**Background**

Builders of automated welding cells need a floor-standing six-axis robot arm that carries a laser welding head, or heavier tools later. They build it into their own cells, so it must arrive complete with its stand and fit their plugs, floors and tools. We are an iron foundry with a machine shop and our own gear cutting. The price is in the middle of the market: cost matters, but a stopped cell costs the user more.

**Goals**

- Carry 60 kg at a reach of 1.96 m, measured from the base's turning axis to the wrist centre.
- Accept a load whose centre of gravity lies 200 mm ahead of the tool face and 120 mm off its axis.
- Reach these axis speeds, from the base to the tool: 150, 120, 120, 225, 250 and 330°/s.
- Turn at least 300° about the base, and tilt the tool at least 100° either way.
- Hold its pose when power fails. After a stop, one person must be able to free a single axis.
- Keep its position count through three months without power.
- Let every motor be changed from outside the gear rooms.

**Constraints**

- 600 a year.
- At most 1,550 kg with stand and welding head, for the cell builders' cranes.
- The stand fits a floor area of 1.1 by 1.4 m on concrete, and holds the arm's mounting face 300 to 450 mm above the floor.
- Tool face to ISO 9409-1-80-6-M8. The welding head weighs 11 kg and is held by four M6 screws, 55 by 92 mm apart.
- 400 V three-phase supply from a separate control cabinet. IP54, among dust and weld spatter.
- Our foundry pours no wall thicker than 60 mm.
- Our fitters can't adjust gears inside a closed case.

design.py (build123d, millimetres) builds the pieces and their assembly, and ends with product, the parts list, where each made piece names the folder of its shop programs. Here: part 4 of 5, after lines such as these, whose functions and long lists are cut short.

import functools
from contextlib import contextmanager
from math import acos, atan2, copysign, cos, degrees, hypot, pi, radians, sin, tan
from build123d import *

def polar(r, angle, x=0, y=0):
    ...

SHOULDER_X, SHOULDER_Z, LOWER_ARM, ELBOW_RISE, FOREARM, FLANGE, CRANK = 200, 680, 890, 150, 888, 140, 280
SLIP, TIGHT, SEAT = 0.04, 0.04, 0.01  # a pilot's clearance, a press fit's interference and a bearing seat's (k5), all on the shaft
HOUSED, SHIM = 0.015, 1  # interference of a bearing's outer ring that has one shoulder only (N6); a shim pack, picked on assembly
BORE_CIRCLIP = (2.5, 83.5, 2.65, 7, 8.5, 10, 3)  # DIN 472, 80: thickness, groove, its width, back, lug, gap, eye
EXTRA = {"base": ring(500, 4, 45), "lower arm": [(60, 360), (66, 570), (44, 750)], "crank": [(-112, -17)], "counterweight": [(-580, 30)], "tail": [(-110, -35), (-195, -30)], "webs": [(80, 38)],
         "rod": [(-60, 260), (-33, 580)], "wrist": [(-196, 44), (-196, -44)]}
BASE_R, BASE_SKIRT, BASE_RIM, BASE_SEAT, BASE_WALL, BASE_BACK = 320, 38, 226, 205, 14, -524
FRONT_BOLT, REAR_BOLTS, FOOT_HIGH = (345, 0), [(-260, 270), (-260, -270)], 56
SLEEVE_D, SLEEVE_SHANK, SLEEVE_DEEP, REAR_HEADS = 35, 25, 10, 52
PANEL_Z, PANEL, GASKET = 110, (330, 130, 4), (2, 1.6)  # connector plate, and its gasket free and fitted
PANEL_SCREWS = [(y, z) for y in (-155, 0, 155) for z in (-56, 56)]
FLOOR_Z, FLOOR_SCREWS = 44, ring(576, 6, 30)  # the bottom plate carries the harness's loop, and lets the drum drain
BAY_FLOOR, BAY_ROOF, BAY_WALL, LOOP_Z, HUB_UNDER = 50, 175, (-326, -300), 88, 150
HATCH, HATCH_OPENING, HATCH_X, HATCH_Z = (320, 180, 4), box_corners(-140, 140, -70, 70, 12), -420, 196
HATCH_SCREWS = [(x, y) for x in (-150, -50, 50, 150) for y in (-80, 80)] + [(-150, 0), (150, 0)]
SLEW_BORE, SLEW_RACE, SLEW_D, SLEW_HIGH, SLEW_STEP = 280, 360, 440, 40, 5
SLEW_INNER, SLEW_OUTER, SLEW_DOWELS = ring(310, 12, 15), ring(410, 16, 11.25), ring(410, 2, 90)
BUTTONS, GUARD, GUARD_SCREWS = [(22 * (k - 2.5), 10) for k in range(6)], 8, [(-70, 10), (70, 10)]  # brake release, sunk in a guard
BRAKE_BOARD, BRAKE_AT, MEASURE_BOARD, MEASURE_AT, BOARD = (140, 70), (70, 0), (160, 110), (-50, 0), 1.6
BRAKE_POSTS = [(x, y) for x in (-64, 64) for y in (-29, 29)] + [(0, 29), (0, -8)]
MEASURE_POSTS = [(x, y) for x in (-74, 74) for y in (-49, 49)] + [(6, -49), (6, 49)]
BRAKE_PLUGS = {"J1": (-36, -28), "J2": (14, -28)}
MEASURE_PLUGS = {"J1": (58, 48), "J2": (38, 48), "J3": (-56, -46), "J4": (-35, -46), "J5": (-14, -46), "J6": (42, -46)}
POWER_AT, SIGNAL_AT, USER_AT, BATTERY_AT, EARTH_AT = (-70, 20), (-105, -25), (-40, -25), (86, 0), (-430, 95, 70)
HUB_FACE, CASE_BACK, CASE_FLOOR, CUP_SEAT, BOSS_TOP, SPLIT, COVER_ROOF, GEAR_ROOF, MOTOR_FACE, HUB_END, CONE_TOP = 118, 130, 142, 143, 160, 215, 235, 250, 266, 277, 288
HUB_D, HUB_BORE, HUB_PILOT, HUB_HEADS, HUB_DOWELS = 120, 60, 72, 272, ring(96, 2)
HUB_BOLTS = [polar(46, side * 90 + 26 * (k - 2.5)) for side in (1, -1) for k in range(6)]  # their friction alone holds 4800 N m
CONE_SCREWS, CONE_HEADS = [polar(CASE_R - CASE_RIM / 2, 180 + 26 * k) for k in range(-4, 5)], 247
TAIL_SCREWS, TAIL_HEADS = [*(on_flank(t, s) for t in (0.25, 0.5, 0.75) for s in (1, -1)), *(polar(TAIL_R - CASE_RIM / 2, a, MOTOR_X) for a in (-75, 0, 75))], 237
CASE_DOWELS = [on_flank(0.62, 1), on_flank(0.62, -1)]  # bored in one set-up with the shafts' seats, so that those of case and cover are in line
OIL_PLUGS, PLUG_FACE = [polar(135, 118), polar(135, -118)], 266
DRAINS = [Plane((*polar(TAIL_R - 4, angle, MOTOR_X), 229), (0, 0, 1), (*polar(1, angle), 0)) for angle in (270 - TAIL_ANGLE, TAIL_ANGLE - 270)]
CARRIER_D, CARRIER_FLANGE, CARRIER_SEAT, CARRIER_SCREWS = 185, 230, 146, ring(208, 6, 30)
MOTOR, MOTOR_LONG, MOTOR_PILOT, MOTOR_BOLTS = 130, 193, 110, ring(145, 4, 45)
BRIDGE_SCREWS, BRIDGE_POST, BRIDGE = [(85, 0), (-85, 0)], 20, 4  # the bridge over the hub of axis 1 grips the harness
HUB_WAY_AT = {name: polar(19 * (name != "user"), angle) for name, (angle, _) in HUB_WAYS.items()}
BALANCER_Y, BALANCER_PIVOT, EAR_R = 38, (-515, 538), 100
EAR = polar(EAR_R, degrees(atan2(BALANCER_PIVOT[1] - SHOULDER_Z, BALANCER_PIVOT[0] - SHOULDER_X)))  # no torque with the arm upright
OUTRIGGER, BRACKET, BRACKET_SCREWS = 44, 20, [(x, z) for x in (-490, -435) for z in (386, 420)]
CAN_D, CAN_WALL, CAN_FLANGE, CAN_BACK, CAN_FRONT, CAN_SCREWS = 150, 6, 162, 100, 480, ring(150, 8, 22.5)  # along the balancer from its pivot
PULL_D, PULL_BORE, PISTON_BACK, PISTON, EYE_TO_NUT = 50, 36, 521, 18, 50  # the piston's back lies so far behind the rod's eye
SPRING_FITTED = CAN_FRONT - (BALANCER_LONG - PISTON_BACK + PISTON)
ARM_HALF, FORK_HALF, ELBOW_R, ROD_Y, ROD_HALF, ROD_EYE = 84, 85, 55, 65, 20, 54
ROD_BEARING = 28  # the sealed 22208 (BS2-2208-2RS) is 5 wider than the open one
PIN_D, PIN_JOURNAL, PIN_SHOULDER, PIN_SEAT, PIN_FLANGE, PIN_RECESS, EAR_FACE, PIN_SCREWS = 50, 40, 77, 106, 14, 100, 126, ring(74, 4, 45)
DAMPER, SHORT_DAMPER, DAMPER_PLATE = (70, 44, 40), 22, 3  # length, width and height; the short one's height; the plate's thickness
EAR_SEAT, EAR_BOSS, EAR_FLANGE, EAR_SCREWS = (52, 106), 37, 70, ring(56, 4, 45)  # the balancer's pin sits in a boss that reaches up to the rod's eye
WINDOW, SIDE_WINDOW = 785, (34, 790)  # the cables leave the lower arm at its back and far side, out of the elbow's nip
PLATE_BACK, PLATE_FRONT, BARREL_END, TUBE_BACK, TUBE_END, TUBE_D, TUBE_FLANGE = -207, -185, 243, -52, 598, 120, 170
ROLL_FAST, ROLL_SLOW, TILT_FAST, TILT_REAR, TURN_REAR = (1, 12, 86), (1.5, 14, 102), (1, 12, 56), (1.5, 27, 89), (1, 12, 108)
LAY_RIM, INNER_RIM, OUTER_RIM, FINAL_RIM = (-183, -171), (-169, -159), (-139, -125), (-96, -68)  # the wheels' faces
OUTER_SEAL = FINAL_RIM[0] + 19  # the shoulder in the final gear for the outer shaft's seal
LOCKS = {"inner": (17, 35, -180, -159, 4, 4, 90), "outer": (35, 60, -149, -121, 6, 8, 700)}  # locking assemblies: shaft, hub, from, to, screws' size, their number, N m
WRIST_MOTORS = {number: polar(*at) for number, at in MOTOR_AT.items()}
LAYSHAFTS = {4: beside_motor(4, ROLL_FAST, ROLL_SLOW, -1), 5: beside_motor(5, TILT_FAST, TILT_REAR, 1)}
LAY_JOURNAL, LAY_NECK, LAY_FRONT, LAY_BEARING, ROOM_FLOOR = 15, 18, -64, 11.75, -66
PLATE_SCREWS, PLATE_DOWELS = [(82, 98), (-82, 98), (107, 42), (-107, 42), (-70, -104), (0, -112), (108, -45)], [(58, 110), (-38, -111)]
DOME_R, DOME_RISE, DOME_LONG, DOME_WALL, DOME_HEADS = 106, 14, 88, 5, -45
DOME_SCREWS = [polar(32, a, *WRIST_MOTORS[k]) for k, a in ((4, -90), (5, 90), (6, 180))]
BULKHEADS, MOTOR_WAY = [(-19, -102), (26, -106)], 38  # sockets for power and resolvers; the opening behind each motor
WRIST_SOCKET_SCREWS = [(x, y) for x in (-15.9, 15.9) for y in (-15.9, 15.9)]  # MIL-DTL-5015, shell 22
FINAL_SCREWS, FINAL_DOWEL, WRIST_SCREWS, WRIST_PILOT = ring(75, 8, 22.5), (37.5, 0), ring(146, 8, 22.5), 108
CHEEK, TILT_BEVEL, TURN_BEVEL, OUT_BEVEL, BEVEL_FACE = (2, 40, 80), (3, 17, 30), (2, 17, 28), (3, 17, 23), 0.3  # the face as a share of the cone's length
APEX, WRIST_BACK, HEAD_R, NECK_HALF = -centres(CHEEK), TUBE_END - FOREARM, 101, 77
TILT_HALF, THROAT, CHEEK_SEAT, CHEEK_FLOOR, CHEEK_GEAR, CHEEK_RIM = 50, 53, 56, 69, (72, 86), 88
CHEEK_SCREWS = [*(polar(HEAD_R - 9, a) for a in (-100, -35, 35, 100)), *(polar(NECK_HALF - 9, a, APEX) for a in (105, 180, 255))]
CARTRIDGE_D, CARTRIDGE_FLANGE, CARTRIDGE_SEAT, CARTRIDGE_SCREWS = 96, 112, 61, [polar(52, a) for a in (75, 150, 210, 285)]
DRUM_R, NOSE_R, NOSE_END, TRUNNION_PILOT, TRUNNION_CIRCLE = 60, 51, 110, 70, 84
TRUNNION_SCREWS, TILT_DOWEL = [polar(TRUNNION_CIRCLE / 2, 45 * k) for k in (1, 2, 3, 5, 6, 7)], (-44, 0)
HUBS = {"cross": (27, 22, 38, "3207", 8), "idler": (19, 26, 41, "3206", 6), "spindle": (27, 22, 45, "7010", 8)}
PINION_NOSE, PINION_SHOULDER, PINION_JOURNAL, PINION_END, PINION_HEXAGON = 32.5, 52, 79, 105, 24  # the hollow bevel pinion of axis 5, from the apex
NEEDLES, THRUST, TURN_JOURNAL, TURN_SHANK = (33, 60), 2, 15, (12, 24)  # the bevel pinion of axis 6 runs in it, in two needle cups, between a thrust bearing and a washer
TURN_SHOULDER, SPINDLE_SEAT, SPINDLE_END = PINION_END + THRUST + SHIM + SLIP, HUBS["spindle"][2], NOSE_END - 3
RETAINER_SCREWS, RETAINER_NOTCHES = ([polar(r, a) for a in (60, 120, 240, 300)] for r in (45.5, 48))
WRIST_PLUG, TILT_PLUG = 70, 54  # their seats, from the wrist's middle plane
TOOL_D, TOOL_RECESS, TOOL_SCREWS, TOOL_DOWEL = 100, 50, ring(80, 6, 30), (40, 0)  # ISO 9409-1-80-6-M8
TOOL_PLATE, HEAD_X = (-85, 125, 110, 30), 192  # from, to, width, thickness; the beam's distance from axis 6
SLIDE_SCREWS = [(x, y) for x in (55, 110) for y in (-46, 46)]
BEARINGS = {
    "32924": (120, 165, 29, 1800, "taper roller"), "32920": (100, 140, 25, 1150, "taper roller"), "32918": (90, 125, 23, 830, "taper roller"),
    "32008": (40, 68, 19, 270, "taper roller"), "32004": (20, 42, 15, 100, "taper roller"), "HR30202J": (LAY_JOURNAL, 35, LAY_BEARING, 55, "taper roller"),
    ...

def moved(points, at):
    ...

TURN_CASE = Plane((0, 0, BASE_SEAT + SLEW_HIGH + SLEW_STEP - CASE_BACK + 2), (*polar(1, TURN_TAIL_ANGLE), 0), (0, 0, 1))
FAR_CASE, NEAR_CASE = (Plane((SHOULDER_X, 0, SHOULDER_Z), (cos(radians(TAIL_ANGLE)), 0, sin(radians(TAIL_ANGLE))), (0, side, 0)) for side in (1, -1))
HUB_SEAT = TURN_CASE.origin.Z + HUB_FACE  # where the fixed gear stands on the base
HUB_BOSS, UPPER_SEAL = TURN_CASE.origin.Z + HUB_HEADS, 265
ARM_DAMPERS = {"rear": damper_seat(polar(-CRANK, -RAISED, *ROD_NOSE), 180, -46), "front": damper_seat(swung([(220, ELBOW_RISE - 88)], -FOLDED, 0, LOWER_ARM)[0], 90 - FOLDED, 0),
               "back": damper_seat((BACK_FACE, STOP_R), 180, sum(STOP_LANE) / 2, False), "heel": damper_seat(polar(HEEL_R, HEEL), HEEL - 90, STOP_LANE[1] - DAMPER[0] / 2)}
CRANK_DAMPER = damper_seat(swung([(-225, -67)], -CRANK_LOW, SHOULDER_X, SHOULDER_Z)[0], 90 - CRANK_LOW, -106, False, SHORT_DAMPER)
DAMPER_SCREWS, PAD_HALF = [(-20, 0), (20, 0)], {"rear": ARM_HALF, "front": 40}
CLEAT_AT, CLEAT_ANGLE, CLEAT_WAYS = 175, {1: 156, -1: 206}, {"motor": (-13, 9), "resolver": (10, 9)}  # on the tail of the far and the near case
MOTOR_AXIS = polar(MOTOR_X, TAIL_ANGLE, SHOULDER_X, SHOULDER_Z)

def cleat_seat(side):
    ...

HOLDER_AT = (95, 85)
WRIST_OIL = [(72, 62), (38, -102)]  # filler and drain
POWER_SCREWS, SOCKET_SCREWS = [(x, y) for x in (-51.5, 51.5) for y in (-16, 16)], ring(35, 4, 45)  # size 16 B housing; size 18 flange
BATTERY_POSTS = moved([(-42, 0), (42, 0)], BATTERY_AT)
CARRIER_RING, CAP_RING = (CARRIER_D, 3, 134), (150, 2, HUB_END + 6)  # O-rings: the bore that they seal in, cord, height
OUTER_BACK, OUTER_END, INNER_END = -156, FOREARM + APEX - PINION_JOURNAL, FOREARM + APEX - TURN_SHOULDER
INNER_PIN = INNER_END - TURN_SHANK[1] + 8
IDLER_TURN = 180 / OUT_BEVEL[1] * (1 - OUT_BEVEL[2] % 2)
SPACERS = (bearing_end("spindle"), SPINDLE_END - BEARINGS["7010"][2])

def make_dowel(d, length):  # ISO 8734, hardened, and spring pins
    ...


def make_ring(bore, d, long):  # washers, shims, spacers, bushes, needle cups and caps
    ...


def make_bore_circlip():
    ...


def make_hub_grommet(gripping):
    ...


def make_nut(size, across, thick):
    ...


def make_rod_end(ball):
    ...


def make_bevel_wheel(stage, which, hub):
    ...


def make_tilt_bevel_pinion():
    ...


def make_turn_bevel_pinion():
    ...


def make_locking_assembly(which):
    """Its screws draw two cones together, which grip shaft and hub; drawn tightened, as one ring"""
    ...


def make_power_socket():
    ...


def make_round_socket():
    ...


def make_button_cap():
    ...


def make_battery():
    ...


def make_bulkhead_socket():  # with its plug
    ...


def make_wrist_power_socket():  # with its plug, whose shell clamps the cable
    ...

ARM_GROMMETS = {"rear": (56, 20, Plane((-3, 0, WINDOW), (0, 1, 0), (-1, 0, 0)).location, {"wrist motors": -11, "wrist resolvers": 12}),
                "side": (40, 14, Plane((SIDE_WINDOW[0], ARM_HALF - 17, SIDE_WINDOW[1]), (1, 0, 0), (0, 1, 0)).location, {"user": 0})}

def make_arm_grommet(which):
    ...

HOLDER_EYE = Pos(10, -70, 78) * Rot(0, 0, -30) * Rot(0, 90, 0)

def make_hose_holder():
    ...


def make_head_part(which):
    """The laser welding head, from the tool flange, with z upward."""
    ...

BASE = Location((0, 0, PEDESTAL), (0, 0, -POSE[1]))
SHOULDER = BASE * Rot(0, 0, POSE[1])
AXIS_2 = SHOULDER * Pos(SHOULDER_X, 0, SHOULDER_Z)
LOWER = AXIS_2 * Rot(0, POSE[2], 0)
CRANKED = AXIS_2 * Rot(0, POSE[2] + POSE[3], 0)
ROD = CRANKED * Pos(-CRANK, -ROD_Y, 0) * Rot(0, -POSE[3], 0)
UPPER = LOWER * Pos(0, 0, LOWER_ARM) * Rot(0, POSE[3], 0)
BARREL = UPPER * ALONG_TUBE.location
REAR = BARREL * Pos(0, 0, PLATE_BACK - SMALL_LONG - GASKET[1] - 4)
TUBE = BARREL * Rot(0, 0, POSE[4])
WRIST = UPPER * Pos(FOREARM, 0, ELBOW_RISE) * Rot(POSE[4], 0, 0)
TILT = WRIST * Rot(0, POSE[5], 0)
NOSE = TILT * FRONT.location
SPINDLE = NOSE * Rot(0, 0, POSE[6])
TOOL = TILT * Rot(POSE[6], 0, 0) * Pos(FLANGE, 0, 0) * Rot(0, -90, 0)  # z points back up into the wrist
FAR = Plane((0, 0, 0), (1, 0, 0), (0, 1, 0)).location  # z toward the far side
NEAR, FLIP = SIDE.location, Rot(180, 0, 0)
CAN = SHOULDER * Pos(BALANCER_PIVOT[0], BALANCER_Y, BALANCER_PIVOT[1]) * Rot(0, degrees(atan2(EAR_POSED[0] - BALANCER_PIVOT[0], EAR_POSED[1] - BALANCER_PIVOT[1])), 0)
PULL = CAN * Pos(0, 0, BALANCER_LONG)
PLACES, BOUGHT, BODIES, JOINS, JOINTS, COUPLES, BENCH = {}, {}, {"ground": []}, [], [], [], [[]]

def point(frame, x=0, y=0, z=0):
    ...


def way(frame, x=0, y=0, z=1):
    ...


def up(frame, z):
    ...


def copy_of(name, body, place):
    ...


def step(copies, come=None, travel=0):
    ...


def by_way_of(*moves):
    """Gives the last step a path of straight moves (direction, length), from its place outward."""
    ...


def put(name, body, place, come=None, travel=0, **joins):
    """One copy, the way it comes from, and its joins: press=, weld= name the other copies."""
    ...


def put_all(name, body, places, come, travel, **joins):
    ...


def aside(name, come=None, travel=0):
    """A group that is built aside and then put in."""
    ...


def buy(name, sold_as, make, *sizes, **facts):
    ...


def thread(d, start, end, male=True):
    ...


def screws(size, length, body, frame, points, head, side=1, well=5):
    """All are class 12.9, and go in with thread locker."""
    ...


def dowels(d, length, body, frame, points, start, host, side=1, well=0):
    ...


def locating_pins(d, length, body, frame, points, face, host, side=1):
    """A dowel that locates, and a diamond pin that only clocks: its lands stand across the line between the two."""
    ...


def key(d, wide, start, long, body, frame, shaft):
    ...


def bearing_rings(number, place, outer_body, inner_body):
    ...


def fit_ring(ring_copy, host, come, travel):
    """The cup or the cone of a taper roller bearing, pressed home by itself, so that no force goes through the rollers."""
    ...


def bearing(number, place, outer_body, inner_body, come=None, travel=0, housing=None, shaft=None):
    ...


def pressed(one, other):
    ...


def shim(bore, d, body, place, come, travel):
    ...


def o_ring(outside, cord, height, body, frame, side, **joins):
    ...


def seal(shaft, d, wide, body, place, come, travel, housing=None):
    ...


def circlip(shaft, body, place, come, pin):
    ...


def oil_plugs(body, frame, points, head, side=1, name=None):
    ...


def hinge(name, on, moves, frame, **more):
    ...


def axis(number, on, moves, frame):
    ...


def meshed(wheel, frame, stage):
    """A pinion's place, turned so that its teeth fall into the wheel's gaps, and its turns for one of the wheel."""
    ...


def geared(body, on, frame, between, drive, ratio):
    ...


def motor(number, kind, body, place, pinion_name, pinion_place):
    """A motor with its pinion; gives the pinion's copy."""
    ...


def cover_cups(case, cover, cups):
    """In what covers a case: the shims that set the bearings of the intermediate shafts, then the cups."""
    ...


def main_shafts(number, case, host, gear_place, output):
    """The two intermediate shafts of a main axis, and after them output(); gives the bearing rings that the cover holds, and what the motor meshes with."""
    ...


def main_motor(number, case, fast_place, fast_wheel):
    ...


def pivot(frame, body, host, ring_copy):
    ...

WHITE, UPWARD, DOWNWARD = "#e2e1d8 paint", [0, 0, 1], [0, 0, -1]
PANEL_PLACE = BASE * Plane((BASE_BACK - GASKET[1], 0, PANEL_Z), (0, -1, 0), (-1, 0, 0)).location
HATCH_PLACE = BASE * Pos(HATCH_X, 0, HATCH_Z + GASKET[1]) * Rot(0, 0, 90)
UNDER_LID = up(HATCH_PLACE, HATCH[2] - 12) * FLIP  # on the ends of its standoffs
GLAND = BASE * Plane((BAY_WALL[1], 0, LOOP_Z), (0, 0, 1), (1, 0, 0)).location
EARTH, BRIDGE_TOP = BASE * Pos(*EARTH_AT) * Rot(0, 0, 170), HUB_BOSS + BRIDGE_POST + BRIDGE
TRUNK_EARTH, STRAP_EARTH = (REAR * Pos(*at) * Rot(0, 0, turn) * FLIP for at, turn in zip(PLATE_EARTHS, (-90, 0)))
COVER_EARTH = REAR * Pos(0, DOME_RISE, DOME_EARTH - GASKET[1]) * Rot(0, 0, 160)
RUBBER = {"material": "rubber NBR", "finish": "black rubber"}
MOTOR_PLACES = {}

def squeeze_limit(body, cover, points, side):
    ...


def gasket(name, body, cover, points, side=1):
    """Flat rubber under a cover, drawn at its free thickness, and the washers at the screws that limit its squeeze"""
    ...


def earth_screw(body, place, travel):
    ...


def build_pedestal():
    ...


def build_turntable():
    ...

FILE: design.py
def build_foot():
    base = put("Base", "ground", BASE)
    locating_pins(10, 30, "ground", BASE, HUB_DOWELS, HUB_SEAT, base)
    screws(8, 16, "ground", BASE, EXTRA["base"], 196, well=40)
    with aside("gear unit", UPWARD, 120):
        build_turntable()
    screws(12, 50, "ground", BASE, SLEW_INNER, 180, -1)
    screws(12, 180, "ground", BASE, HUB_BOLTS, TURN_CASE.origin.Z + HUB_HEADS)
    put(buy("Hub grommet", "open rubber grommet for a 60 mm bore", make_hub_grommet, False, **RUBBER), "ground", up(BASE, HUB_UNDER) * FLIP, DOWNWARD, 170, press=base)
    post = buy("Bridge post", f"steel spacer 6.4 x 14 x {BRIDGE_POST}", make_ring, 6.4, 14, BRIDGE_POST, material="steel", finish="zinc steel")
    put_all(post, "shoulder", [SHOULDER * Pos(*at, HUB_BOSS) for at in BRIDGE_SCREWS], UPWARD, 60)
    bridge = put("Cable bridge", "shoulder", up(SHOULDER, BRIDGE_TOP - BRIDGE), UPWARD, 60)
    screws(6, 35, "shoulder", SHOULDER, BRIDGE_SCREWS, BRIDGE_TOP)
    grip = buy("Harness grommet", "slit rubber sealing and strain relief grommet, nine ways, 60 mm", make_hub_grommet, True, **RUBBER)
    put(grip, "shoulder", up(SHOULDER, BRIDGE_TOP), UPWARD, 60, press=bridge)
    put(grip, "ground", GLAND, press=base)
    by_way_of((way(GLAND), 20), (DOWNWARD, 140))
    earth_screw("ground", EARTH, 140)
    gasket("Panel gasket", "ground", PANEL_PLACE, PANEL_SCREWS)
    standoff, thick = buy("Standoff", "STANDOFF M3x12", make_ring, 3, 4.2, 12), PANEL[2]
    with aside("connector plate", way(PANEL_PLACE), 60):
        out, face = way(PANEL_PLACE), up(PANEL_PLACE, thick)
        panel = put("Connector plate", "ground", PANEL_PLACE)
        put_all(standoff, "ground", [face * Pos(*at) * FLIP for at in moved(BRAKE_POSTS, BRAKE_AT)], out, 20, press=panel)
        cap = buy("Button cap", "rubber push-button cap 10 mm", make_button_cap, material="rubber", finish="black rubber")
        put_all(cap, "ground", [face * Pos(*at) for at in moved(BUTTONS, BRAKE_AT)], out, 10, press=panel)
        put("Button guard", "ground", face * Pos(*BRAKE_AT), out, 20)
        screws(4, 12, "ground", face, moved(GUARD_SCREWS, BRAKE_AT), GUARD)
        put("Brake board", "ground", face * Pos(*BRAKE_AT, -12 - BOARD), way(face, z=-1), 20)
        screws(3, 8, "ground", face, moved(BRAKE_POSTS, BRAKE_AT), -12 - BOARD, -1)
        put(buy("Power socket", "keyed industrial socket, size 16 B, 40 poles, 500 V 25 A", make_power_socket, material="aluminium", finish="grey paint", grams=260), "ground", face * Pos(*POWER_AT), out, 30)
        screws(4, 8, "ground", face, moved(POWER_SCREWS, POWER_AT), 4)
        socket = buy("Signal socket", "keyed round flange socket, 19 poles, 60 V 5 A", make_round_socket, material="aluminium", finish="nickel", grams=40)
        put_all(socket, "ground", [face * Pos(*SIGNAL_AT), face * Pos(*USER_AT)], out, 30)
        screws(3, 6, "ground", face, moved(SOCKET_SCREWS, SIGNAL_AT) + moved(SOCKET_SCREWS, USER_AT), 3)
    screws(5, 16, "ground", PANEL_PLACE, PANEL_SCREWS, thick)
    gasket("Lid gasket", "ground", HATCH_PLACE, HATCH_SCREWS)
    with aside("service lid"):
        lid = put("Service lid", "ground", HATCH_PLACE)
        put_all(standoff, "ground", [UNDER_LID * Pos(*at, -12) for at in moved(MEASURE_POSTS, MEASURE_AT) + BATTERY_POSTS], UPWARD, 20, press=lid)
        put("Measurement board", "ground", UNDER_LID * Pos(*MEASURE_AT), DOWNWARD, 20)
        screws(3, 8, "ground", UNDER_LID, moved(MEASURE_POSTS, MEASURE_AT), BOARD)
        put(buy("Battery", "NiMH backup battery pack 7.2 V 2 Ah with lugs and fuse", make_battery, material="plastic", finish="blue plastic", grams=180), "ground", UNDER_LID * Pos(*BATTERY_AT), DOWNWARD, 20)
        screws(3, 8, "ground", UNDER_LID, BATTERY_POSTS, 2)
    by_way_of((UPWARD, 36), (way(BASE, -1, 0, 0), 220))
    screws(5, 16, "ground", HATCH_PLACE, HATCH_SCREWS, HATCH[2])
    floor = up(BASE, FLOOR_Z - 2)
    put("Bottom plate", "ground", floor, DOWNWARD, 60)
    screws(6, 12, "ground", floor, FLOOR_SCREWS, 0, -1)


def build_side_drive(number, plane, gear_place, body):
    case, housing = SHOULDER * plane.location, "Shoulder housing-1"
    out, holder = way(case), housing
    if number == 3:
        with aside("bearing carrier", out, 140):
            holder = put("Bearing carrier", "shoulder", case)
            o_ring(*CARRIER_RING, "shoulder", case, -1, press=holder)  # stretched into its groove
        pressed("Bearing 61830 inner ring-1", holder)
        screws(8, 20, "shoulder", case, CARRIER_SCREWS, BOSS_TOP - 8.5)
    seal(HUB_D, 150, 12, "shoulder", up(case, 127), out, 100, holder)
    locating_pins(10, 30, "shoulder", case, CASE_DOWELS, SPLIT, housing)

    def output():
        inner, outer = (bearing_rings("32924", place, "shoulder", body) for place in (up(case, CUP_SEAT), up(case, HUB_END) * FLIP))
        fit_ring(inner[0], holder, out, 100)
        with aside(f"output {number}", out, 170):
            gear = put("Output gear", body, gear_place)
            locating_pins(10, 30, body, gear_place, HUB_DOWELS, HUB_FACE + 1, gear, -1)
            fit_ring(inner[1], gear, way(case, z=-1), 80)
            fit_ring(outer[1], gear, out, 40)
        return outer[:1]
    cups, last = main_shafts(number, case, housing, gear_place, output)
    screws(12, 180, body, gear_place, HUB_BOLTS, HUB_HEADS)
    with aside(f"gear cover {number}", out, 90):
        cover = put("Gear cover", "shoulder", case)
        shim(151, 165, "shoulder", up(case, HUB_END), way(case, z=-1), 90)
        cover_cups(case, cover, cups)
        for drain in DRAINS:
            oil_plugs("shoulder", case * drain.location, [(0, 0)], 0)
    screws(10, 50, "shoulder", case, CONE_SCREWS, CONE_HEADS)
    screws(10, 40, "shoulder", case, TAIL_SCREWS, TAIL_HEADS)
    oil_plugs("shoulder", case, OIL_PLUGS, PLUG_FACE)
    with aside(f"hub cap {number}", out, 20):
        cap = put("Hub cap", "shoulder", case, press=cover)
        seal(HUB_D, 140, 7.5, "shoulder", up(case, CONE_TOP + 2) * FLIP, way(case, z=-1), 20, cap)
        o_ring(*CAP_RING, "shoulder", case, -1)
    MOTOR_PLACES[number] = main_motor(number, case, *last)


def build_balancer():
    # It is closed under a press, hung with the lower arm upright, and tensioned by turning the can on its rod end. The order shows the springs at their fitted length
    ahead, back = way(CAN), way(CAN, z=-1)
    sold_as = "rod end M24 x 2, male, with spherical plain bearing, bore 25"
    rod_end = buy("Rod end", sold_as, make_rod_end, False, material="steel", finish="zinc steel", grams=540, threads=[thread(24, (0, 0, 36), (0, 0, 94))])
    ball = buy("Rod end ball", sold_as, make_rod_end, True, material="bearing steel 100Cr6", finish="ground steel", grams=60)
    nut = buy("Lock nut", "thin hexagon nut M24 x 2", make_nut, 24, 36, 12, material="steel", finish="zinc steel", threads=[thread(24, (0, 0, 0), (0, 0, 12), False)])
    tube = put("Balancer tube", "balancer", CAN)
    wall = put("Balancer end wall", "balancer", CAN, ahead, 30, weld=tube)
    put("Balancer flange", "balancer", CAN, back, 30, weld=tube)
    put("Guide ring", "balancer", CAN, back, 420, press=wall)
    for name in ("Outer spring", "Inner spring"):
        put(name, "balancer", up(CAN, CAN_FRONT - SPRING_FITTED), back, 400)
    with aside("pull rod", back, 500):
        rod = put("Pull rod", "pull rod", PULL)
        piston = put("Piston", "pull rod", PULL, back, 30, weld=rod)
        put("Rod plug", "pull rod", PULL, ahead, 30, weld=rod)
        with aside("guide tube", back, 350):
            guide = put("Guide tube", "balancer", CAN)
            put("Guide bush", "balancer", CAN, ahead, 30, press=guide)
        put("Piston bush", "pull rod", PULL, back, 50, press=piston)
    put("Balancer back", "balancer", CAN, back, 40, press=guide)
    screws(6, 25, "balancer", CAN, CAN_SCREWS, CAN_BACK - 15, -1)
    for body, eye in (("balancer", CAN), ("pull rod", PULL * FLIP)):
        with aside(body + " eye", way(eye, z=-1), 50):
            step([copy_of(rod_end, body, eye), copy_of(ball, "shoulder" if body == "balancer" else "lower arm", eye)])
            put(nut, body, up(eye, EYE_TO_NUT - 12), way(eye), 60)


def damper(body, pad, name="Damper"):
    with aside(f"damper {len(PLACES.get('Damper plate', [])) + 1}", way(pad), 30):
        backing = put("Damper plate", body, pad)
        put(name, body, pad, way(pad), 10, overmould=backing)
    screws(6, 12, body, pad, DAMPER_SCREWS, DAMPER_PLATE, well=DAMPER[2])


def build_shoulder():
    """Gives the inner rings of the elbow's bearings."""
    cones = []
    damper("shoulder", SHOULDER * CRANK_DAMPER.location, "Short damper")
    with aside("lower arm", way(SHOULDER, 0, 0, 1), 450):
        arm = put("Lower arm", "lower arm", LOWER)
        bearing("61830", up(LOWER * NEAR, 96), "lower arm", "shoulder", way(LOWER * NEAR), 30, arm)
        ear = LOWER * Pos(EAR[0], 0, EAR[1]) * FAR
        put("Ear pin", "lower arm", ear, way(ear), 110, press=arm)
        screws(5, 16, "lower arm", ear, EAR_SCREWS, EAR_SEAT[1] + 6)
        for side in (NEAR, FAR):
            elbow = up(LOWER, LOWER_ARM) * side
            cones.append(bearing("32008", up(elbow, 58), "lower arm", "upper arm", way(elbow), 40, arm)[1])
            seal(PIN_D, 68, 7, "lower arm", up(elbow, ARM_HALF + 1) * FLIP, way(elbow), 20, arm)
        for which, (d, _, place, _) in ARM_GROMMETS.items():
            bush = buy(f"Arm grommet {d}", f"slit rubber strain relief grommet for a {d} mm hole", make_arm_grommet, which, **RUBBER)
            put(bush, "lower arm", LOWER * place, way(LOWER * place), 40, press=arm)
        for plane in ARM_DAMPERS.values():
            damper("lower arm", LOWER * plane.location)
        put("Crank", "crank", CRANKED)
        by_way_of((way(CRANKED, 0, 1, 0), 38), (way(CRANKED, -1, 0, 0), 260))
    build_side_drive(2, FAR_CASE, LOWER * FAR, "lower arm")
    build_side_drive(3, NEAR_CASE, CRANKED * NEAR, "crank")
    toward = way(SHOULDER * NEAR)
    with aside("balancer"):
        build_balancer()
    by_way_of((toward, 28), (way(CAN, z=-1), 100), (UPWARD, 400))
    circlip(25, "lower arm", up(ear, BALANCER_Y - 11.35), toward, "Ear pin-1")
    beam = SHOULDER * Pos(0, BALANCER_Y) * NEAR
    put("Far bracket", "shoulder", up(beam, -OUTRIGGER / 2 - BRACKET), way(beam, z=-1), 30)
    put("Near bracket", "shoulder", up(beam, OUTRIGGER / 2), toward, 30)
    screws(12, 80, "shoulder", beam, BRACKET_SCREWS, OUTRIGGER / 2 + BRACKET)
    pin = beam * Pos(*BALANCER_PIVOT)
    put_all("Eye spacer", "shoulder", [pin, pin * FLIP], way(CAN, z=-1), 70)
    put("Bracket pin", "shoulder", pin, toward, 95)
    circlip(25, "shoulder", up(pin, -OUTRIGGER / 2 - BRACKET - 1.35), way(pin, z=-1), "Bracket pin-1")
    return cones


def bevel(name, stage, make, *sizes, grams):
    return buy(name, f"lapped bevel gear set, module {stage[0]}, {stage[1]} and {stage[2]} teeth, hardened", make, *sizes, material="case-hardening steel 16MnCr5", finish="steel", grams=grams)


def bevel_gear(name, stage, which, hub, body, place, shaft, grams):
    """A bevel gear on its hexagon, behind the shim that sets its backlash, with washer and end screw."""
    across, nose, bearing_face, number, size = HUBS[hub]
    inward, journal, (bore, d, thick) = way(place, z=-1), BEARINGS[number][0], {6: (6.4, 25, 2), 8: (8.4, 34, 3)}[size]
    shim(round(across / cos(pi / 6)), journal + 8, body, up(place, bearing_face - SHIM), inward, 30)
    gear = put(bevel(name, stage, make_bevel_wheel, stage, which, hub, grams=grams), body, place, inward, 30, press=shaft)
    put(buy(f"End washer M{size}", f"shaft end washer {bore} x {d} x {thick}", make_ring, bore, d, thick, material="steel", finish="steel"), body, up(place, nose - thick), inward, 15)
    screws(size, 2 * size, body, place, [(0, 0)], nose - thick, -1)
    return gear


def cross_shaft(name, hub, body, place, holder_name, holder_body, holder_place):
    """A cheek's spur gear with its holder and bearing."""
    inward = way(place, z=-1)
    gear = put(name, body, place)
    holder = put(holder_name, holder_body, holder_place, inward, 60)
    bearing(HUBS[hub][3], up(place, HUBS[hub][2]), holder_body, body, inward, 50, holder, gear)
    return gear

def build_wrist():
    """Gives the places of the two drive shafts."""
    housing = put("Wrist housing", "tube", WRIST)
    apex, back = WRIST * Pos(APEX, 0) * Rot(0, -90, 0), way(WRIST, -1, 0, 0)
    tilt_place, idler_place = TILT * FAR, TILT * NEAR * Rot(0, 0, -IDLER_TURN)
    cross_5, cheek_ratio = meshed(tilt_place, WRIST * Pos(APEX, 0) * FAR, CHEEK)
    cross_6, _ = meshed(idler_place, WRIST * Pos(APEX, 0) * NEAR, CHEEK)
    (input_5, ratio_5), (input_6, ratio_6) = meshed(cross_5, apex, TILT_BEVEL), meshed(cross_6, apex, TURN_BEVEL)
    shaft_5, shaft_6 = (up(place, FOREARM + APEX) * FLIP for place in (input_5, input_6))
    with aside("drive shafts", back, 160):
        ahead, rollers = way(apex, z=-1), {"material": "bearing steel", "finish": "steel"}
        pinion_5 = put(bevel("Tilt bevel pinion", TILT_BEVEL, make_tilt_bevel_pinion, grams=380), "shaft 5", input_5)
        bearing("3207", up(input_5, PINION_SHOULDER), "tube", "shaft 5", back, 60, housing, pinion_5)
        needle = buy("Needle bearing", "drawn cup needle bearing HK1512, 15 x 21 x 12", make_ring, TURN_JOURNAL + SLIP, 21, 12, **rollers, grams=11)
        for start in NEEDLES[::-1]:
            put(needle, "shaft 5", up(input_5, start), ahead, 50, press=pinion_5)
        thrust = buy("Thrust bearing", "axial needle bearing AXK1528, 15 x 28 x 2", make_ring, TURN_JOURNAL + 0.1, 28, THRUST - SEAT, **rollers, grams=4)
        with aside("turn bevel pinion", ahead, 110):
            pinion_6 = put(bevel("Turn bevel pinion", TURN_BEVEL, make_turn_bevel_pinion, grams=180), "shaft 6", input_6)
            put(thrust, "shaft 6", up(input_6, PINION_NOSE - THRUST), back, 110)
        washer = buy("Thrust washer", "sintered bronze thrust washer 15 x 21 x 2", make_ring, TURN_JOURNAL + 0.1, 21, THRUST, material="sintered bronze", finish="bronze")
        put(washer, "shaft 6", up(input_6, TURN_SHOULDER - SHIM - THRUST), back, 35)
        shim(TURN_JOURNAL, 21, "shaft 6", up(input_6, TURN_SHOULDER - SHIM), back, 35)  # sets the pinion's end play
        inner = put("Inner shaft", "shaft 6", shaft_6, back, 35, press=pinion_6)
        pin = buy("Spring pin 4x16", "spring pin ISO 8752 4 x 16", make_dowel, 4, 16, material="spring steel", finish="blackened steel")
        put(pin, "shaft 6", shaft_6 * Pos(-8, 0, INNER_PIN) * Rot(0, 90, 0), way(shaft_6, 1, 0, 0), 25, press=[inner, pinion_6])
        outer = put("Outer shaft", "shaft 5", shaft_5, back, 900, press=pinion_5)
    seal(18, 24, 3, "shaft 5", up(shaft_5, OUTER_BACK + 3) * FLIP, back, 50, outer)
    shim(63, 72, "tube", up(TUBE, OUTER_END - SHIM), back, 900)
    put("Pilot sleeve", "tube", TUBE, back, 900)
    with aside("tilt housing", way(WRIST, 1, 0, 0), 180):
        tilt = put("Tilt housing", "tilt", TILT)
        with aside("spindle", way(NOSE), 110):
            inward = way(NOSE, z=-1)
            flange = put("Tool flange", "flange", SPINDLE)
            with aside("retainer", inward, 110):
                retainer = put("Retainer", "tilt", NOSE)
                seal(55, 72, 8, "tilt", up(NOSE, NOSE_END + 10) * FLIP, inward, 20, retainer)
            shim(72, 80, "tilt", up(NOSE, SPINDLE_END), inward, 95)
            bearing("7010", up(NOSE, SPACERS[1]), "tilt", "flange", inward, 95, tilt, flange)
            put("Inner spacer", "flange", NOSE, inward, 80)
            put("Outer spacer", "tilt", NOSE, inward, 80)
            bearing("7010", up(NOSE, SPINDLE_SEAT), "tilt", "flange", inward, 45, tilt, flange)
            out_wheel = bevel_gear("Flange bevel wheel", OUT_BEVEL, 2, "spindle", "flange", SPINDLE, flange, 430)
        screws(5, 16, "tilt", NOSE, RETAINER_SCREWS, NOSE_END + 7)
        for side in (1, -1):
            oil_plugs("tilt", TILT, [(0, 0)], side * TILT_PLUG, side)
    gears = {}
    for number, side, place, stage, name, grams in ((5, FAR, cross_5, TILT_BEVEL, "Tilt bevel wheel", 520), (6, NEAR, cross_6, TURN_BEVEL, "Turn bevel wheel", 220)):
        holder = WRIST * Pos(APEX, 0) * side
        with aside(f"cross shaft {number}", way(holder), 90):
            spur = cross_shaft("Cheek pinion", "cross", f"cross shaft {number}", place, "Cartridge", "tube", holder)
            gears[number] = spur, bevel_gear(name, stage, 2, "cross", f"cross shaft {number}", place, spur, grams)
        screws(4, 16, "tube", holder, CARTRIDGE_SCREWS, CHEEK_FLOOR)
    dowels(8, 20, "tilt", tilt_place, [TILT_DOWEL], TILT_HALF - 10, tilt, well=35)
    with aside("tilt gear", way(tilt_place), 50):
        tilt_gear = put("Tilt gear", "tilt", tilt_place)
        shim(100, 107, "tilt", up(tilt_place, CHEEK_FLOOR), way(tilt_place, z=-1), 30)  # preloads both bearings of axis 5
        bearing("61820", up(WRIST * FAR, CHEEK_SEAT), "tube", "tilt", way(tilt_place, z=-1), 30, housing, tilt_gear)
    screws(6, 40, "tilt", tilt_place, TRUNNION_SCREWS, 80)
    with aside("idler", way(idler_place), 85):
        idler = cross_shaft("Idler gear", "idler", "idler", idler_place, "Trunnion", "tilt", TILT * NEAR)
        idler_bevel = bevel_gear("Flange bevel pinion", OUT_BEVEL, 1, "idler", "idler", idler_place, idler, 130)
        bearing("61820", up(WRIST * NEAR, CHEEK_SEAT), "tube", "tilt", way(idler_place, z=-1), 60, housing, "Trunnion-1")
    screws(6, 25, "tilt", TILT * NEAR, TRUNNION_SCREWS, 65)
    for side in (FAR, NEAR):
        put("Wrist cover", "tube", up(WRIST * side, CHEEK_RIM), way(WRIST * side), 20)
        screws(5, 12, "tube", WRIST * side, CHEEK_SCREWS, CHEEK_RIM + 4)
    for side in (1, -1):
        oil_plugs("tube", WRIST, [(APEX, 0)], side * WRIST_PLUG, side)
    geared("cross shaft 5", "tube", up(cross_5, 48), [gears[5][0], tilt_gear], "axis 5", cheek_ratio)
    geared("shaft 5", "tube", up(shaft_5, 690), [pinion_5, gears[5][1]], "cross shaft 5", -ratio_5)
    geared("idler", "tilt", up(idler_place, 48), [idler_bevel, out_wheel], "axis 6", meshed(SPINDLE, idler_place, OUT_BEVEL)[1])
    geared("cross shaft 6", "tube", up(cross_6, 48), [gears[6][0], idler], "idler", cheek_ratio)
    geared("shaft 6", "tube", up(shaft_6, PLATE_FRONT - 5), [pinion_6, gears[6][1]], "cross shaft 6", -ratio_6)
    return shaft_5, shaft_6


def locked_wheel(which, body, place):
    """A drive shaft's wheel slides on and is locked from behind, so nothing is pressed inside the arm, and the wrist comes off again."""
    shaft, hub, start, end, _, _, torque = LOCKS[which]
    sold_as = f"self-centring keyless locking assembly {shaft} x {hub} x {end - start}, {torque} N m"
    with aside(f"{which} wheel", way(place, z=-1), 90):
        wheel = put(f"{which.title()} wheel", body, place)
        put(buy(f"Locking assembly {shaft}", sold_as, make_locking_assembly, which, material="steel", finish="steel"), body, place, way(place, z=-1), 35, press=[wheel, f"{which.title()} shaft-1"])
    return wheel


def build_upper_arm():
    ahead, back = way(BARREL), way(BARREL, z=-1)
    housing = put("Elbow housing", "upper arm", UPPER)
    with aside("tube", ahead, 320):
        tube = put("Arm tube", "tube", TUBE)
        dowels(8, 20, "tube", TUBE, [(0, 73)], TUBE_END - 10, tube)
        seal(TUBE_D, 150, 12, "upper arm", up(BARREL, 242) * FLIP, back, 310, housing)
        bearing("32920", up(BARREL, 203), "upper arm", "tube", back, 300, housing, tube)
    bearing("32918", up(BARREL, TUBE_BACK + 23) * FLIP, "upper arm", "tube", back, 170, housing, tube)
    front_rings, rear_rings = ({number: bearing_rings("HR30202J", BARREL * Pos(*at) * end, "upper arm", f"layshaft {number}") for number, at in LAYSHAFTS.items()}
                               for end in (Pos(0, 0, LAY_FRONT + LAY_BEARING) * FLIP, Pos(0, 0, PLATE_FRONT - LAY_BEARING)))
    for cup, cone in front_rings.values():  # the final gear's rim overlaps these cones, so they are laid in first, and the layshafts slide into them
        fit_ring(cup, housing, back, 140)
        step([cone], back, 140)
    dowels(8, 20, "tube", TUBE, [FINAL_DOWEL], TUBE_BACK - 10, tube, -1, 130)
    with aside("final gear", back, 150):
        final = put("Final gear", "tube", TUBE)
        shim(90, 100, "tube", up(TUBE, TUBE_BACK - SHIM), ahead, 20)
    screws(6, 40, "tube", TUBE, FINAL_SCREWS, -78, -1)
    with aside("wrist", ahead, 810):
        shaft_5, shaft_6 = build_wrist()
    for at in WRIST_SCREWS:  # each comes in from the side
        screws(8, 30, "tube", TUBE, [at], TUBE_END - 18, -1)
        by_way_of((back, 40), (way(TUBE, *at, 0), 150))
    seal(35, 50, 7, "tube", up(TUBE, OUTER_SEAL) * FLIP, back, 140, final)  # it goes on from behind, in plain view, over the nose of the shaft that the wrist now centres
    bearing("61907", up(BARREL, FINAL_RIM[0]), "tube", "shaft 5", back, 130, final)  # both drive shafts are located in the wrist, and float in their rear bearings
    wheel_5, wheel_6 = locked_wheel("outer", "shaft 5", shaft_5), locked_wheel("inner", "shaft 6", shaft_6)
    (lay_4, ratio_4), (lay_5, ratio_5) = meshed(TUBE, BARREL * Pos(*LAYSHAFTS[4]), ROLL_SLOW), meshed(shaft_5, BARREL * Pos(*LAYSHAFTS[5]), TILT_REAR)
    with aside("layshaft 4", back, 150):
        layshaft = put("Layshaft", "layshaft 4", lay_4)
        key(17.5, 5, -180, 18, "layshaft 4", lay_4, layshaft)
        lay_wheel = put("Lay wheel", "layshaft 4", lay_4, back, 45, press=layshaft)
        fit_ring(rear_rings[4][1], layshaft, back, 20)
    with aside("layshaft 5", back, 150):
        long_pinion = put("Long pinion", "layshaft 5", lay_5)
        fit_ring(rear_rings[5][1], long_pinion, back, 20)
    locating_pins(8, 20, "upper arm", BARREL, PLATE_DOWELS, PLATE_FRONT, housing, -1)
    with aside("motor plate"):
        wall = put("Motor plate", "upper arm", up(UPPER, ELBOW_RISE))
        bearing("6003", up(BARREL, PLATE_FRONT - 10), "upper arm", "shaft 6", ahead, 20, wall)
        for number, at in LAYSHAFTS.items():
            shim(30, 35, "upper arm", BARREL * Pos(*at, PLATE_FRONT - LAY_BEARING - SHIM), ahead, 20)
            fit_ring(rear_rings[number][0], wall, ahead, 20)
    by_way_of((back, 14), (way(UPPER), 280))
    screws(8, 30, "upper arm", BARREL, PLATE_SCREWS, PLATE_BACK + 8.5, -1)
    oil_plugs("upper arm", BARREL, WRIST_OIL, PLATE_BACK, -1)
    geared("layshaft 4", "upper arm", up(lay_4, -120), [layshaft, final], "axis 4", ratio_4)
    geared("layshaft 5", "upper arm", up(lay_5, -120), [long_pinion, wheel_5], "shaft 5", ratio_5)
    trains = {4: (lay_4, lay_wheel, ROLL_FAST, "layshaft 4"), 5: (lay_5, long_pinion, TILT_FAST, "layshaft 5"), 6: (shaft_6, wheel_6, TURN_REAR, "shaft 6")}
    for number, (wheel_place, wheel, stage, drive) in trains.items():
        place, ratio = meshed(wheel_place, BARREL * Pos(*WRIST_MOTORS[number]), stage)
        MOTOR_PLACES[number] = BARREL * Pos(*WRIST_MOTORS[number], PLATE_BACK) * FLIP
        pinion = motor(number, "wrist", "upper arm", MOTOR_PLACES[number], "Wrist pinion", place)
        geared(f"motor {number}", "upper arm", up(place, PLATE_BACK - 100), [pinion, wheel], drive, ratio)
    squeeze_limit("upper arm", up(REAR, 4), DOME_SCREWS, -1)
    with aside("socket plate", back, 30):
        sockets = put("Socket plate", "upper arm", REAR)
        put_all("Motor gasket", "upper arm", [REAR * Pos(*at, 4) for at in WRIST_MOTORS.values()], ahead, 20, glue=sockets)  # self-adhesive
        power, signal = (REAR * Pos(*at, 4) for at in BULKHEADS)
        sold_as = "keyed sealed flange socket MIL-DTL-5015 22-19 with plug and cable clamp, 14 poles, 500 V 13 A"
        put(buy("Wrist power socket", sold_as, make_wrist_power_socket, material="aluminium", finish="nickel", grams=150), "upper arm", power, ahead, 20)
        screws(3, 6, "upper arm", power, WRIST_SOCKET_SCREWS, 3)
        sold_as = "keyed bulkhead socket M16 x 1.5 with plug, 19 poles, 60 V 3 A"
        put(buy("Bulkhead socket", sold_as, make_bulkhead_socket, material="brass", finish="nickel", grams=55, threads=[thread(16, (0, 0, 0), (0, 0, -8))]), "upper arm", signal, ahead, 20)
        nut = buy("Panel nut", "thin panel nut M16x1.5, hexagon 19, 2.8 thick, brass", make_nut, 16, 19, 2.8, material="brass", finish="nickel", threads=[thread(16, (0, 0, 0), (0, 0, 2.8), False)])
        put(nut, "upper arm", up(signal, -4) * FLIP, back, 10)
        for place in (TRUNK_EARTH, STRAP_EARTH):
            earth_screw("upper arm", place, 20)
    lid = up(REAR, -GASKET[1])
    gasket("Cover gasket", "upper arm", lid, DOME_SCREWS, side=-1)
    with aside("rear cover", back, 30):
        put("Rear cover", "upper arm", lid)
        earth_screw("upper arm", COVER_EARTH, 80)
    screws(5, 60, "upper arm", lid, DOME_SCREWS, DOME_HEADS, -1)


HOLDER = UPPER * NEAR * Pos(*HOLDER_AT, 97)


def build_linkage(elbow_cones):
    for side, cone in zip((NEAR, FAR), elbow_cones):
        pivot(UPPER * side, "upper arm", "Elbow housing-1", cone)
    ends = (("crank", "Crank-1", CRANKED * Pos(-CRANK, 0) * NEAR), ("upper arm", "Elbow housing-1", UPPER * Pos(-CRANK, 0) * NEAR))
    with aside("rod"):
        rod = put("Parallel rod", "rod", ROD)
        rings = [bearing("22208", up(frame, PIN_SHOULDER - ROD_BEARING), "rod", body, way(frame), 40, rod)[1] for body, _, frame in ends]
        clip = buy("Bore circlip", "bore circlip DIN 472 80 x {}, groove {} x {}".format(*BORE_CIRCLIP), make_bore_circlip, material="spring steel", finish="blackened steel", flexible=True)
        put_all(clip, "rod", [up(frame, PIN_SHOULDER + 0.05) for _, _, frame in ends], way(ROD * NEAR), 12, snap=rod)
    by_way_of((way(CRANKED, -1, 0, 0), 60), (way(CRANKED, z=-1), 40), (way(CRANKED, -1, 0, 0), 600))
    for (body, host, frame), ring_copy in zip(ends, rings):
        circlip(40, body, up(frame, PIN_SHOULDER - ROD_BEARING - 1.8), way(frame, z=-1), pivot(frame, body, host, ring_copy))
    holder = buy("Hose holder", "conduit holder 45 mm on an M10 stem", make_hose_holder, material="steel", finish="black paint", grams=350, threads=[thread(10, (0, 0, 0), (0, 0, -13))])
    put(holder, "upper arm", HOLDER, way(HOLDER), 30)


def build_tool():
    below, thick = way(TOOL, z=-1), TOOL_PLATE[3]
    dowels(8, 20, "flange", SPINDLE, [TOOL_DOWEL], FLANGE - 9, "Tool flange-1")
    put("Centring ring", "flange", up(SPINDLE, FLANGE - 5.5), below, 20)
    put("Tool plate", "flange", TOOL * Plane((0, 0, -thick / 2), (0, 0, 1), (1, 0, 0)).location, below, 30)
    screws(8, 30, "flange", SPINDLE, TOOL_SCREWS, FLANGE + 18)
    parts = {"slide": ("black paint", 3200), "sensor": ("#4a4038 paint", 2200), "gas arm": ("#6a625a paint", 300), "optics": ("black paint", 3000),
             "drawer": ("brass", 500), "nozzle": ("dark grey paint", 300), "camera": ("#a8a58c paint", 1300), "plug": ("#4a1418 plastic", 200)}
    step([copy_of(buy(f"Head {which}", "laser welding head with slide, seam sensor, camera and gas nozzle", make_head_part, which, material="aluminium", finish=finish, grams=grams), "flange", TOOL)
          for which, (finish, grams) in parts.items()], below, 60)
    screws(6, 25, "flange", TOOL, SLIDE_SCREWS, -thick - 10, -1)


axis(1, "ground", "shoulder", up(SHOULDER, BASE_SEAT + SLEW_HIGH / 2))
axis(2, "shoulder", "lower arm", AXIS_2 * FAR)
axis(3, "lower arm", "upper arm", UPPER * FAR)
axis(4, "upper arm", "tube", up(BARREL, 90))
axis(5, "tube", "tilt", WRIST * FAR)
axis(6, "tilt", "flange", up(NOSE, 75))
hinge("crank", "shoulder", "crank", AXIS_2 * Pos(0, -200) * FAR)
hinge("rod", "crank", "rod", ROD * FAR)
hinge("balancer", "shoulder", "balancer", CAN * FAR)
JOINTS.append({"name": "pull rod", "type": "slide", "on": "balancer", "moves": "pull rod", "at": point(CAN, z=CAN_FRONT), "axis": way(CAN)})

build_pedestal()
with aside("foot", UPWARD, 60):
    build_foot()
screws(20, 80, "ground", BASE, [FRONT_BOLT], FOOT_HIGH, well=500)
for bolt in REAR_BOLTS:
    screws(20, 80, "ground", BASE, [bolt], REAR_HEADS)
    by_way_of((UPWARD, 95), (way(BASE, 0, bolt[1], 0), 400))
ELBOW_CONES = build_shoulder()
with aside("upper arm", UPWARD, 250):
    build_upper_arm()
build_linkage(ELBOW_CONES)
build_tool()


# ================================================================ harness
# Rails, all from the controller's cabinet, whose two stop channels cut the drives and the brakes' outputs:
#   drives 1 to 3: 3 x 400 V, 9 A (peak 25 A) each: power socket -> one 12 mm cable (4 x 1.5 mm2 and a brake pair) to each main motor
#   drives 4 to 6: 3 x 400 V, 3.9 A (peak 9 A) each: power socket -> 14 mm trunk (14 x 1 mm2) -> wrist power socket -> a lead to each wrist motor
#   brakes: 24 V, 2.8 A, switched: power socket -> brake board J1 -> a diode for each brake -> J2 -> that brake's own core in its motor cable. No brake core goes to the socket.
#   brake release: 24 V, unswitched, so live after a stop, or from a rescue supply on the same two poles: power socket -> J1 -> a button and a second diode for each brake, 0.6 A at most
#   measuring: 24 V, 0.3 A and the serial line: signal socket -> measurement board J1; battery 7.2 V -> J2
#   resolvers 1 to 3: measurement board J3 to J5 -> one 6 mm cable each; resolvers 4 to 6: J6 -> 9 mm trunk -> bulkhead socket -> a lead to each wrist motor
#   user signals: 24 V, 2 A: second signal socket -> 14 mm cable -> out of the lower arm, round the tube -> laser head
#   earth: power socket -> 2.5 mm2 green and yellow wire -> its own screw in the base; an earth core in each motor cable bonds shoulder and upper arm;
#     wrist power socket -> its own screw in the plated socket plate; from a second screw a strap goes to a bare boss in the rear cover
# The cabinet has the drives' breakers; each board and the battery has its fuse. The harness goes in with its plugs on, and the slit grommets are closed round it.
def on(body, frame, x, y, z, *direction):
    return [body, point(frame, x, y, z), way(frame, *direction)]


def cable(d, *through, finish="black rubber"):
    return {"d": d, "finish": finish, "through": list(through)}


HARNESS_LOOP = [(-150, -100, -62), (30, -195, 0), (190, -40, 90), (190, 66, 90), (95, 161, 180), (0, 66, 270)]  # x, y and heading in the drum
SLEEVE, SLEEVE_TIES = 40, [UPPER * Pos(x, -175, z) * Rot(0, 90 - heading, 0) for x, z, heading in ((22, 542, 218), (-71, 430, 245), (-93, 323, 270))]
ELBOW_BOWS = {"wrist motors": (-205, 185, -25), "wrist resolvers": (-210, 225, -32)}  # the slack for axis 3 swings out to the far side, away from the rod


def through_hub(name):
    """From the grommet in the bay's wall, in a loose loop round the drum and up the fixed gear's bore, to the grommet in the bridge: 1.4 m take the twist of axis 1."""
    x, y = HUB_WAY_AT[name]
    loop = [BASE * Plane((u, v, LOOP_Z), (0, 0, 1), (*polar(1, heading), 0)).location for u, v, heading in HARNESS_LOOP]
    return [*(on("ground", frame, x, y, 0, 0, 0, 1) for frame in (up(GLAND, -24), up(GLAND, 4), *loop, up(SHOULDER, HUB_UNDER + 2))), on("shoulder", SHOULDER, x, y, BRIDGE_TOP + 2, 0, 0, 1)]


def to_main_motor(number, power):
    """Over the oil dome to motor 1, or round the tail of a side case, through its cleat and under the motor to motor 2 or 3."""
    socket = on("shoulder", MOTOR_PLACES[number], -100, 17 if power == (number == 2) else -17, MOTOR_LONG - 70, 0, 0, 1)
    kind, lane = ("motor", 0) if power else ("resolver", 14)
    name = f"{kind} {number}"
    if number == 1:
        return [*through_hub(name), on("shoulder", SHOULDER, *polar(54, 150, *HUB_WAY_AT[name]), 476, *polar(1, 150), 0), on("shoulder", SHOULDER, lane - 164, 125, 462, -0.2, 1, -0.1),
                on("shoulder", SHOULDER, lane - 178, 230 - lane, 450, -0.25, 1, 0), socket]
    side = 1 if number == 2 else -1
    cleat, heading = SHOULDER * cleat_seat(side).location, side * (136 if power else 122)
    round_motor = lambda angle, r, y, rise: on("shoulder", SHOULDER * NEAR, *polar(r + lane, angle, *MOTOR_AXIS), -side * y, *polar(1, angle + 90), -side * rise)
    gripped = [on("shoulder", cleat, CLEAT_WAYS[kind][0], y, CLEAT_WAYS[kind][1], 0, -side, 0) for y in (side * 20, -side * 70)]
    if number == 2:
        run = [*gripped, round_motor(205, 98, 302 - lane, 0.2)]
    else:  # it dips under the crank's lowest place
        run = [on("shoulder", SHOULDER, lane - 100, -98 - lane / 2, 412 - lane, -1, -0.9, -0.4), *gripped]
    return [*through_hub(name), on("shoulder", SHOULDER, *polar(48 - lane, heading, *HUB_WAY_AT[name]), 468 - lane, *polar(1, heading), 0), *run,
            round_motor(270, 84, 305, 0.1), round_motor(335, 90, 318, 0.25), socket]


def up_lower_arm(name, y):
    """Between crank and balancer across axis 2, and up inside the lower arm."""
    return [*through_hub(name), on("shoulder", SHOULDER, 62, y, 560, 0.45, 0, 1), on("lower arm", LOWER, 34, y, 130, 0.2, 0, 1), on("lower arm", LOWER, 44, y, 690, 0, 0, 1)]


def to_rear_cover(name, y, socket, plug_end):
    """Out of the rear window's grommet, and in a free bow under the elbow to its plug. Between these two grips lie 570 and 590 mm of cable; folded to 60 degrees they are 465 and 480 apart."""
    _, long, place, ways = ARM_GROMMETS["rear"]
    return [*up_lower_arm(name, y), on("lower arm", LOWER * place, ways[name], 0, long - 4, 0, 0, 1), on("upper arm", UPPER, *ELBOW_BOWS[name], -1, 0, 0.35), on("upper arm", REAR, *socket, plug_end, 0, 0, -1)]


def wrist_lead(number, power):
    socket, (x, y) = BULKHEADS[not power], WRIST_MOTORS[number]
    lane, deep = (5 - number) * 5.2, -30 if power else -38
    x += -9 if power else 9
    return cable(5, on("upper arm", REAR, socket[0] + lane, socket[1], -10 if power else -4, 0, 0, -1), on("upper arm", REAR, socket[0] + lane, socket[1] + 28, deep, 0, 1, 0),
                 on("upper arm", REAR, x - 5 * lane, y - (26 if number == 5 else 6), deep - 4, lane, 1.2, 0), on("upper arm", REAR, x, y, -6, 0, 0, 1), finish="orange plastic" if power else "grey plastic")


def brake_cores(name, pin):
    """The brake cores of a motor cable leave its jacket inside the bay, and end in the brake board's plug J2."""
    x, y = BRAKE_PLUGS["J2"]
    return cable(4, on("ground", PANEL_PLACE, BRAKE_AT[0] + x + pin, y, PANEL[2] - 12 - BOARD, 0, 0, -1), *through_hub(name)[:2], finish="orange plastic")


def earth_wire(*through):
    return cable(3.6, *through, finish="green and yellow plastic")


def process_line(d, finish, angle, crest, *end):
    """A line of the laser head: in the sleeve to the holder, in a free bow past the wrist, and from above into the head."""
    y, z = polar(9, angle)
    return cable(d, on("upper arm", HOLDER * HOLDER_EYE, -z, y, 0, 0, 0, 1), on("upper arm", UPPER, 480, y - 175, z - 70, 1, 0, 0), on("upper arm", UPPER, 790, y - 175, z + 35, 1, 0, 0.6),
                 on("flange", TOOL, 128, y - 110, z + 238, 0.7, 0.5, 0.7), on("flange", TOOL, *crest), on("flange", TOOL, *end), finish=finish)


def harness():
    panel = lambda at, x=0, y=0, z=-16: on("ground", PANEL_PLACE, at[0] + x, at[1] + y, PANEL[2] + z, 0, 0, -1)
    board = UNDER_LID * Pos(*MEASURE_AT, BOARD)
    plug = lambda name, side, pin=0: on("ground", board, MEASURE_PLUGS[name][0] + pin, MEASURE_PLUGS[name][1], 0, 0, 0, side)
    terminal = lambda body, place, side=-1: on(body, place, 17, 0, 2.5, side, 0, 0)
    ((supply_x, supply_y),) = moved([BRAKE_PLUGS["J1"]], BRAKE_AT)
    eye, orange, grey = HOLDER * HOLDER_EYE, "orange plastic", "grey plastic"
    return [
        *(cable(12, panel(POWER_AT, x, y), *to_main_motor(k, True)) for k, x, y in ((1, -8, -8), (2, 6, -8), (3, -22, -8))),
        cable(14, panel(POWER_AT, -14, 8), *to_rear_cover("wrist motors", -26, BULKHEADS[0], 62)),
        *(cable(6, plug(f"J{k + 2}", 1), *to_main_motor(k, False), finish=grey) for k in (1, 2, 3)),
        cable(9, plug("J6", 1), *to_rear_cover("wrist resolvers", 3, BULKHEADS[1], 46), finish=grey),
        *(wrist_lead(k, power) for k in WRIST_MOTORS for power in (True, False)),
        cable(6, panel(POWER_AT, 32), on("ground", PANEL_PLACE, (POWER_AT[0] + 32 + supply_x) / 2, supply_y / 2, -46, 1, -0.35, 0), on("ground", PANEL_PLACE, supply_x, supply_y, PANEL[2] - 12 - BOARD, 0, 0, 1), finish=orange),
        *(brake_cores(name, 4.2 * (k - 1.5)) for k, name in enumerate(("motor 1", "motor 2", "motor 3", "wrist motors"))),
        earth_wire(panel(POWER_AT, -36, -8), terminal("ground", EARTH)),
        earth_wire(on("upper arm", REAR, BULKHEADS[0][0] + 12, BULKHEADS[0][1], -14, 0, 0, -1), on("upper arm", REAR, -5, -82, -32, 0, 1, 0), terminal("upper arm", TRUNK_EARTH)),
        # the strap is long enough for the cover to hang beside its seat
        earth_wire(terminal("upper arm", STRAP_EARTH, 1), on("upper arm", REAR, 54, 42, -30, 0, 1, -0.7), on("upper arm", REAR, 0, 72, -56, -1, 0, -0.2), on("upper arm", REAR, -42, 50, -62, 0, -1, 0), terminal("upper arm", COVER_EARTH)),
        cable(6, panel(SIGNAL_AT, z=-14), on("ground", BASE, -410, 88, 108, 1, -0.6, 0.5), plug("J1", -1), finish=grey),
        *(cable(1.8, on("ground", UNDER_LID, BATTERY_AT[0] - 33, 16 - pin, 14, -1, 0, 0), on("ground", UNDER_LID, 6, 36 - pin, 26, -1, 0.6, 0), plug("J2", -1, -pin), finish=finish)
          for pin, finish in ((-1.25, "red plastic"), (1.25, "black plastic"))),
        cable(14, panel(USER_AT, z=-14), *up_lower_arm("user", -11), on("lower arm", LOWER * NEAR, *SIDE_WINDOW, 7 - ARM_HALF, 0, 0, -1),
              on("upper arm", UPPER, 255, 165, -172, 1, 0, 0), on("upper arm", UPPER, 418, 105, -70, 0.4, -0.45, 1), on("upper arm", UPPER, 425, 0, 42, -0.15, -0.8, 0.6),
              on("upper arm", UPPER, 385, -82, 160, -0.25, 0, 1), on("upper arm", UPPER, 352, 0, 268, -0.1, 1, 0),
              on("upper arm", UPPER, 420, 105, 175, 1, 0.2, -0.5), on("upper arm", UPPER, 740, 118, 140, 1, 0, -0.3), on("flange", TOOL, -40, 85, -25, -0.4, -0.3, -1),
              on("flange", TOOL, -102, 20, -126, 0, -0.4, -1), on("flange", TOOL, -16, 0, -192, 1, 0, 0)),
        cable(8, on("flange", TOOL, -6, -20, -75, -1, 0, 0), on("flange", TOOL, -58, -20, -116, 0, 0, -1), on("flange", TOOL, 2, -20, -160, 1, 0, 0)),
        # the cross jet's air goes from the holder under the barrel, and along its far side to the head
        cable(10, on("upper arm", eye, 0, 0, 30, 0, 0, 1), on("upper arm", UPPER, 243, -60, 24, 0.4, 1, 0.3), on("upper arm", UPPER, 310, 92, 100, 1, 0.5, 0.5), on("upper arm", UPPER, 740, 135, 150, 1, 0, 0),
              on("flange", TOOL, 40, 120, 0, 0.2, -0.2, -1), on("flange", TOOL, 56, 36, -75, 0, -1, 0)),
        cable(SLEEVE, on("upper arm", UPPER, 175, -175, 618, -1, 0, -0.25), *(on("upper arm", tie, 0, 0, 0, 0, 0, 1) for tie in SLEEVE_TIES), on("upper arm", UPPER, -20, -175, 110, 0.6, 0, -0.8), on("upper arm", eye, 0, 0, -16, 0, 0, 1), on("upper arm", eye, 0, 0, 40, 0, 0, 1)),
        *(cable(4, *(on("upper arm", tie, *polar(SLEEVE / 2 + 1, 90 * k), k - 2, *polar(1, 90 * (k + 1)), 0) for k in range(5)), finish="white plastic") for tie in SLEEVE_TIES),
        process_line(10, "yellow plastic", 90, (168, -52, 272, 0.5, 0.85, 0), HEAD_X, 0, 190, 0, 0, -1),
        process_line(13, "black rubber", 200, (222, -52, 268, 0.7, 0.6, -0.1), HEAD_X + 62, 0, 174, 0, 0, -1),
        process_line(8, "red plastic", 290, (250, -50, 250, 0.8, 0.4, -0.4), HEAD_X + 115, -8, 80, 0, 0, -1),
        process_line(8, "#1c2c58 plastic", 10, (250, -36, 276, 0.8, 0.4, -0.3), HEAD_X + 120, 8, 80, 0, 0, -1),
        process_line(6, "black rubber", 150, (290, -60, 205, 0.1, 0, -1), HEAD_X - 14, -36, 16, -0.5, 0.7, -0.5),
        # two gas hoses branch off at the bundle's crest, and run back down to the slide
        *(cable(6, on("flange", TOOL, 150 + x, -82, 256, -0.1, -0.3, -1), on("flange", TOOL, 74 + x, -96, 10, -0.45, 0.1, -1), on("flange", TOOL, 40 + x, -36, -62, 0, 1, 0), finish="white plastic") for x in (0, 14)),
    ]
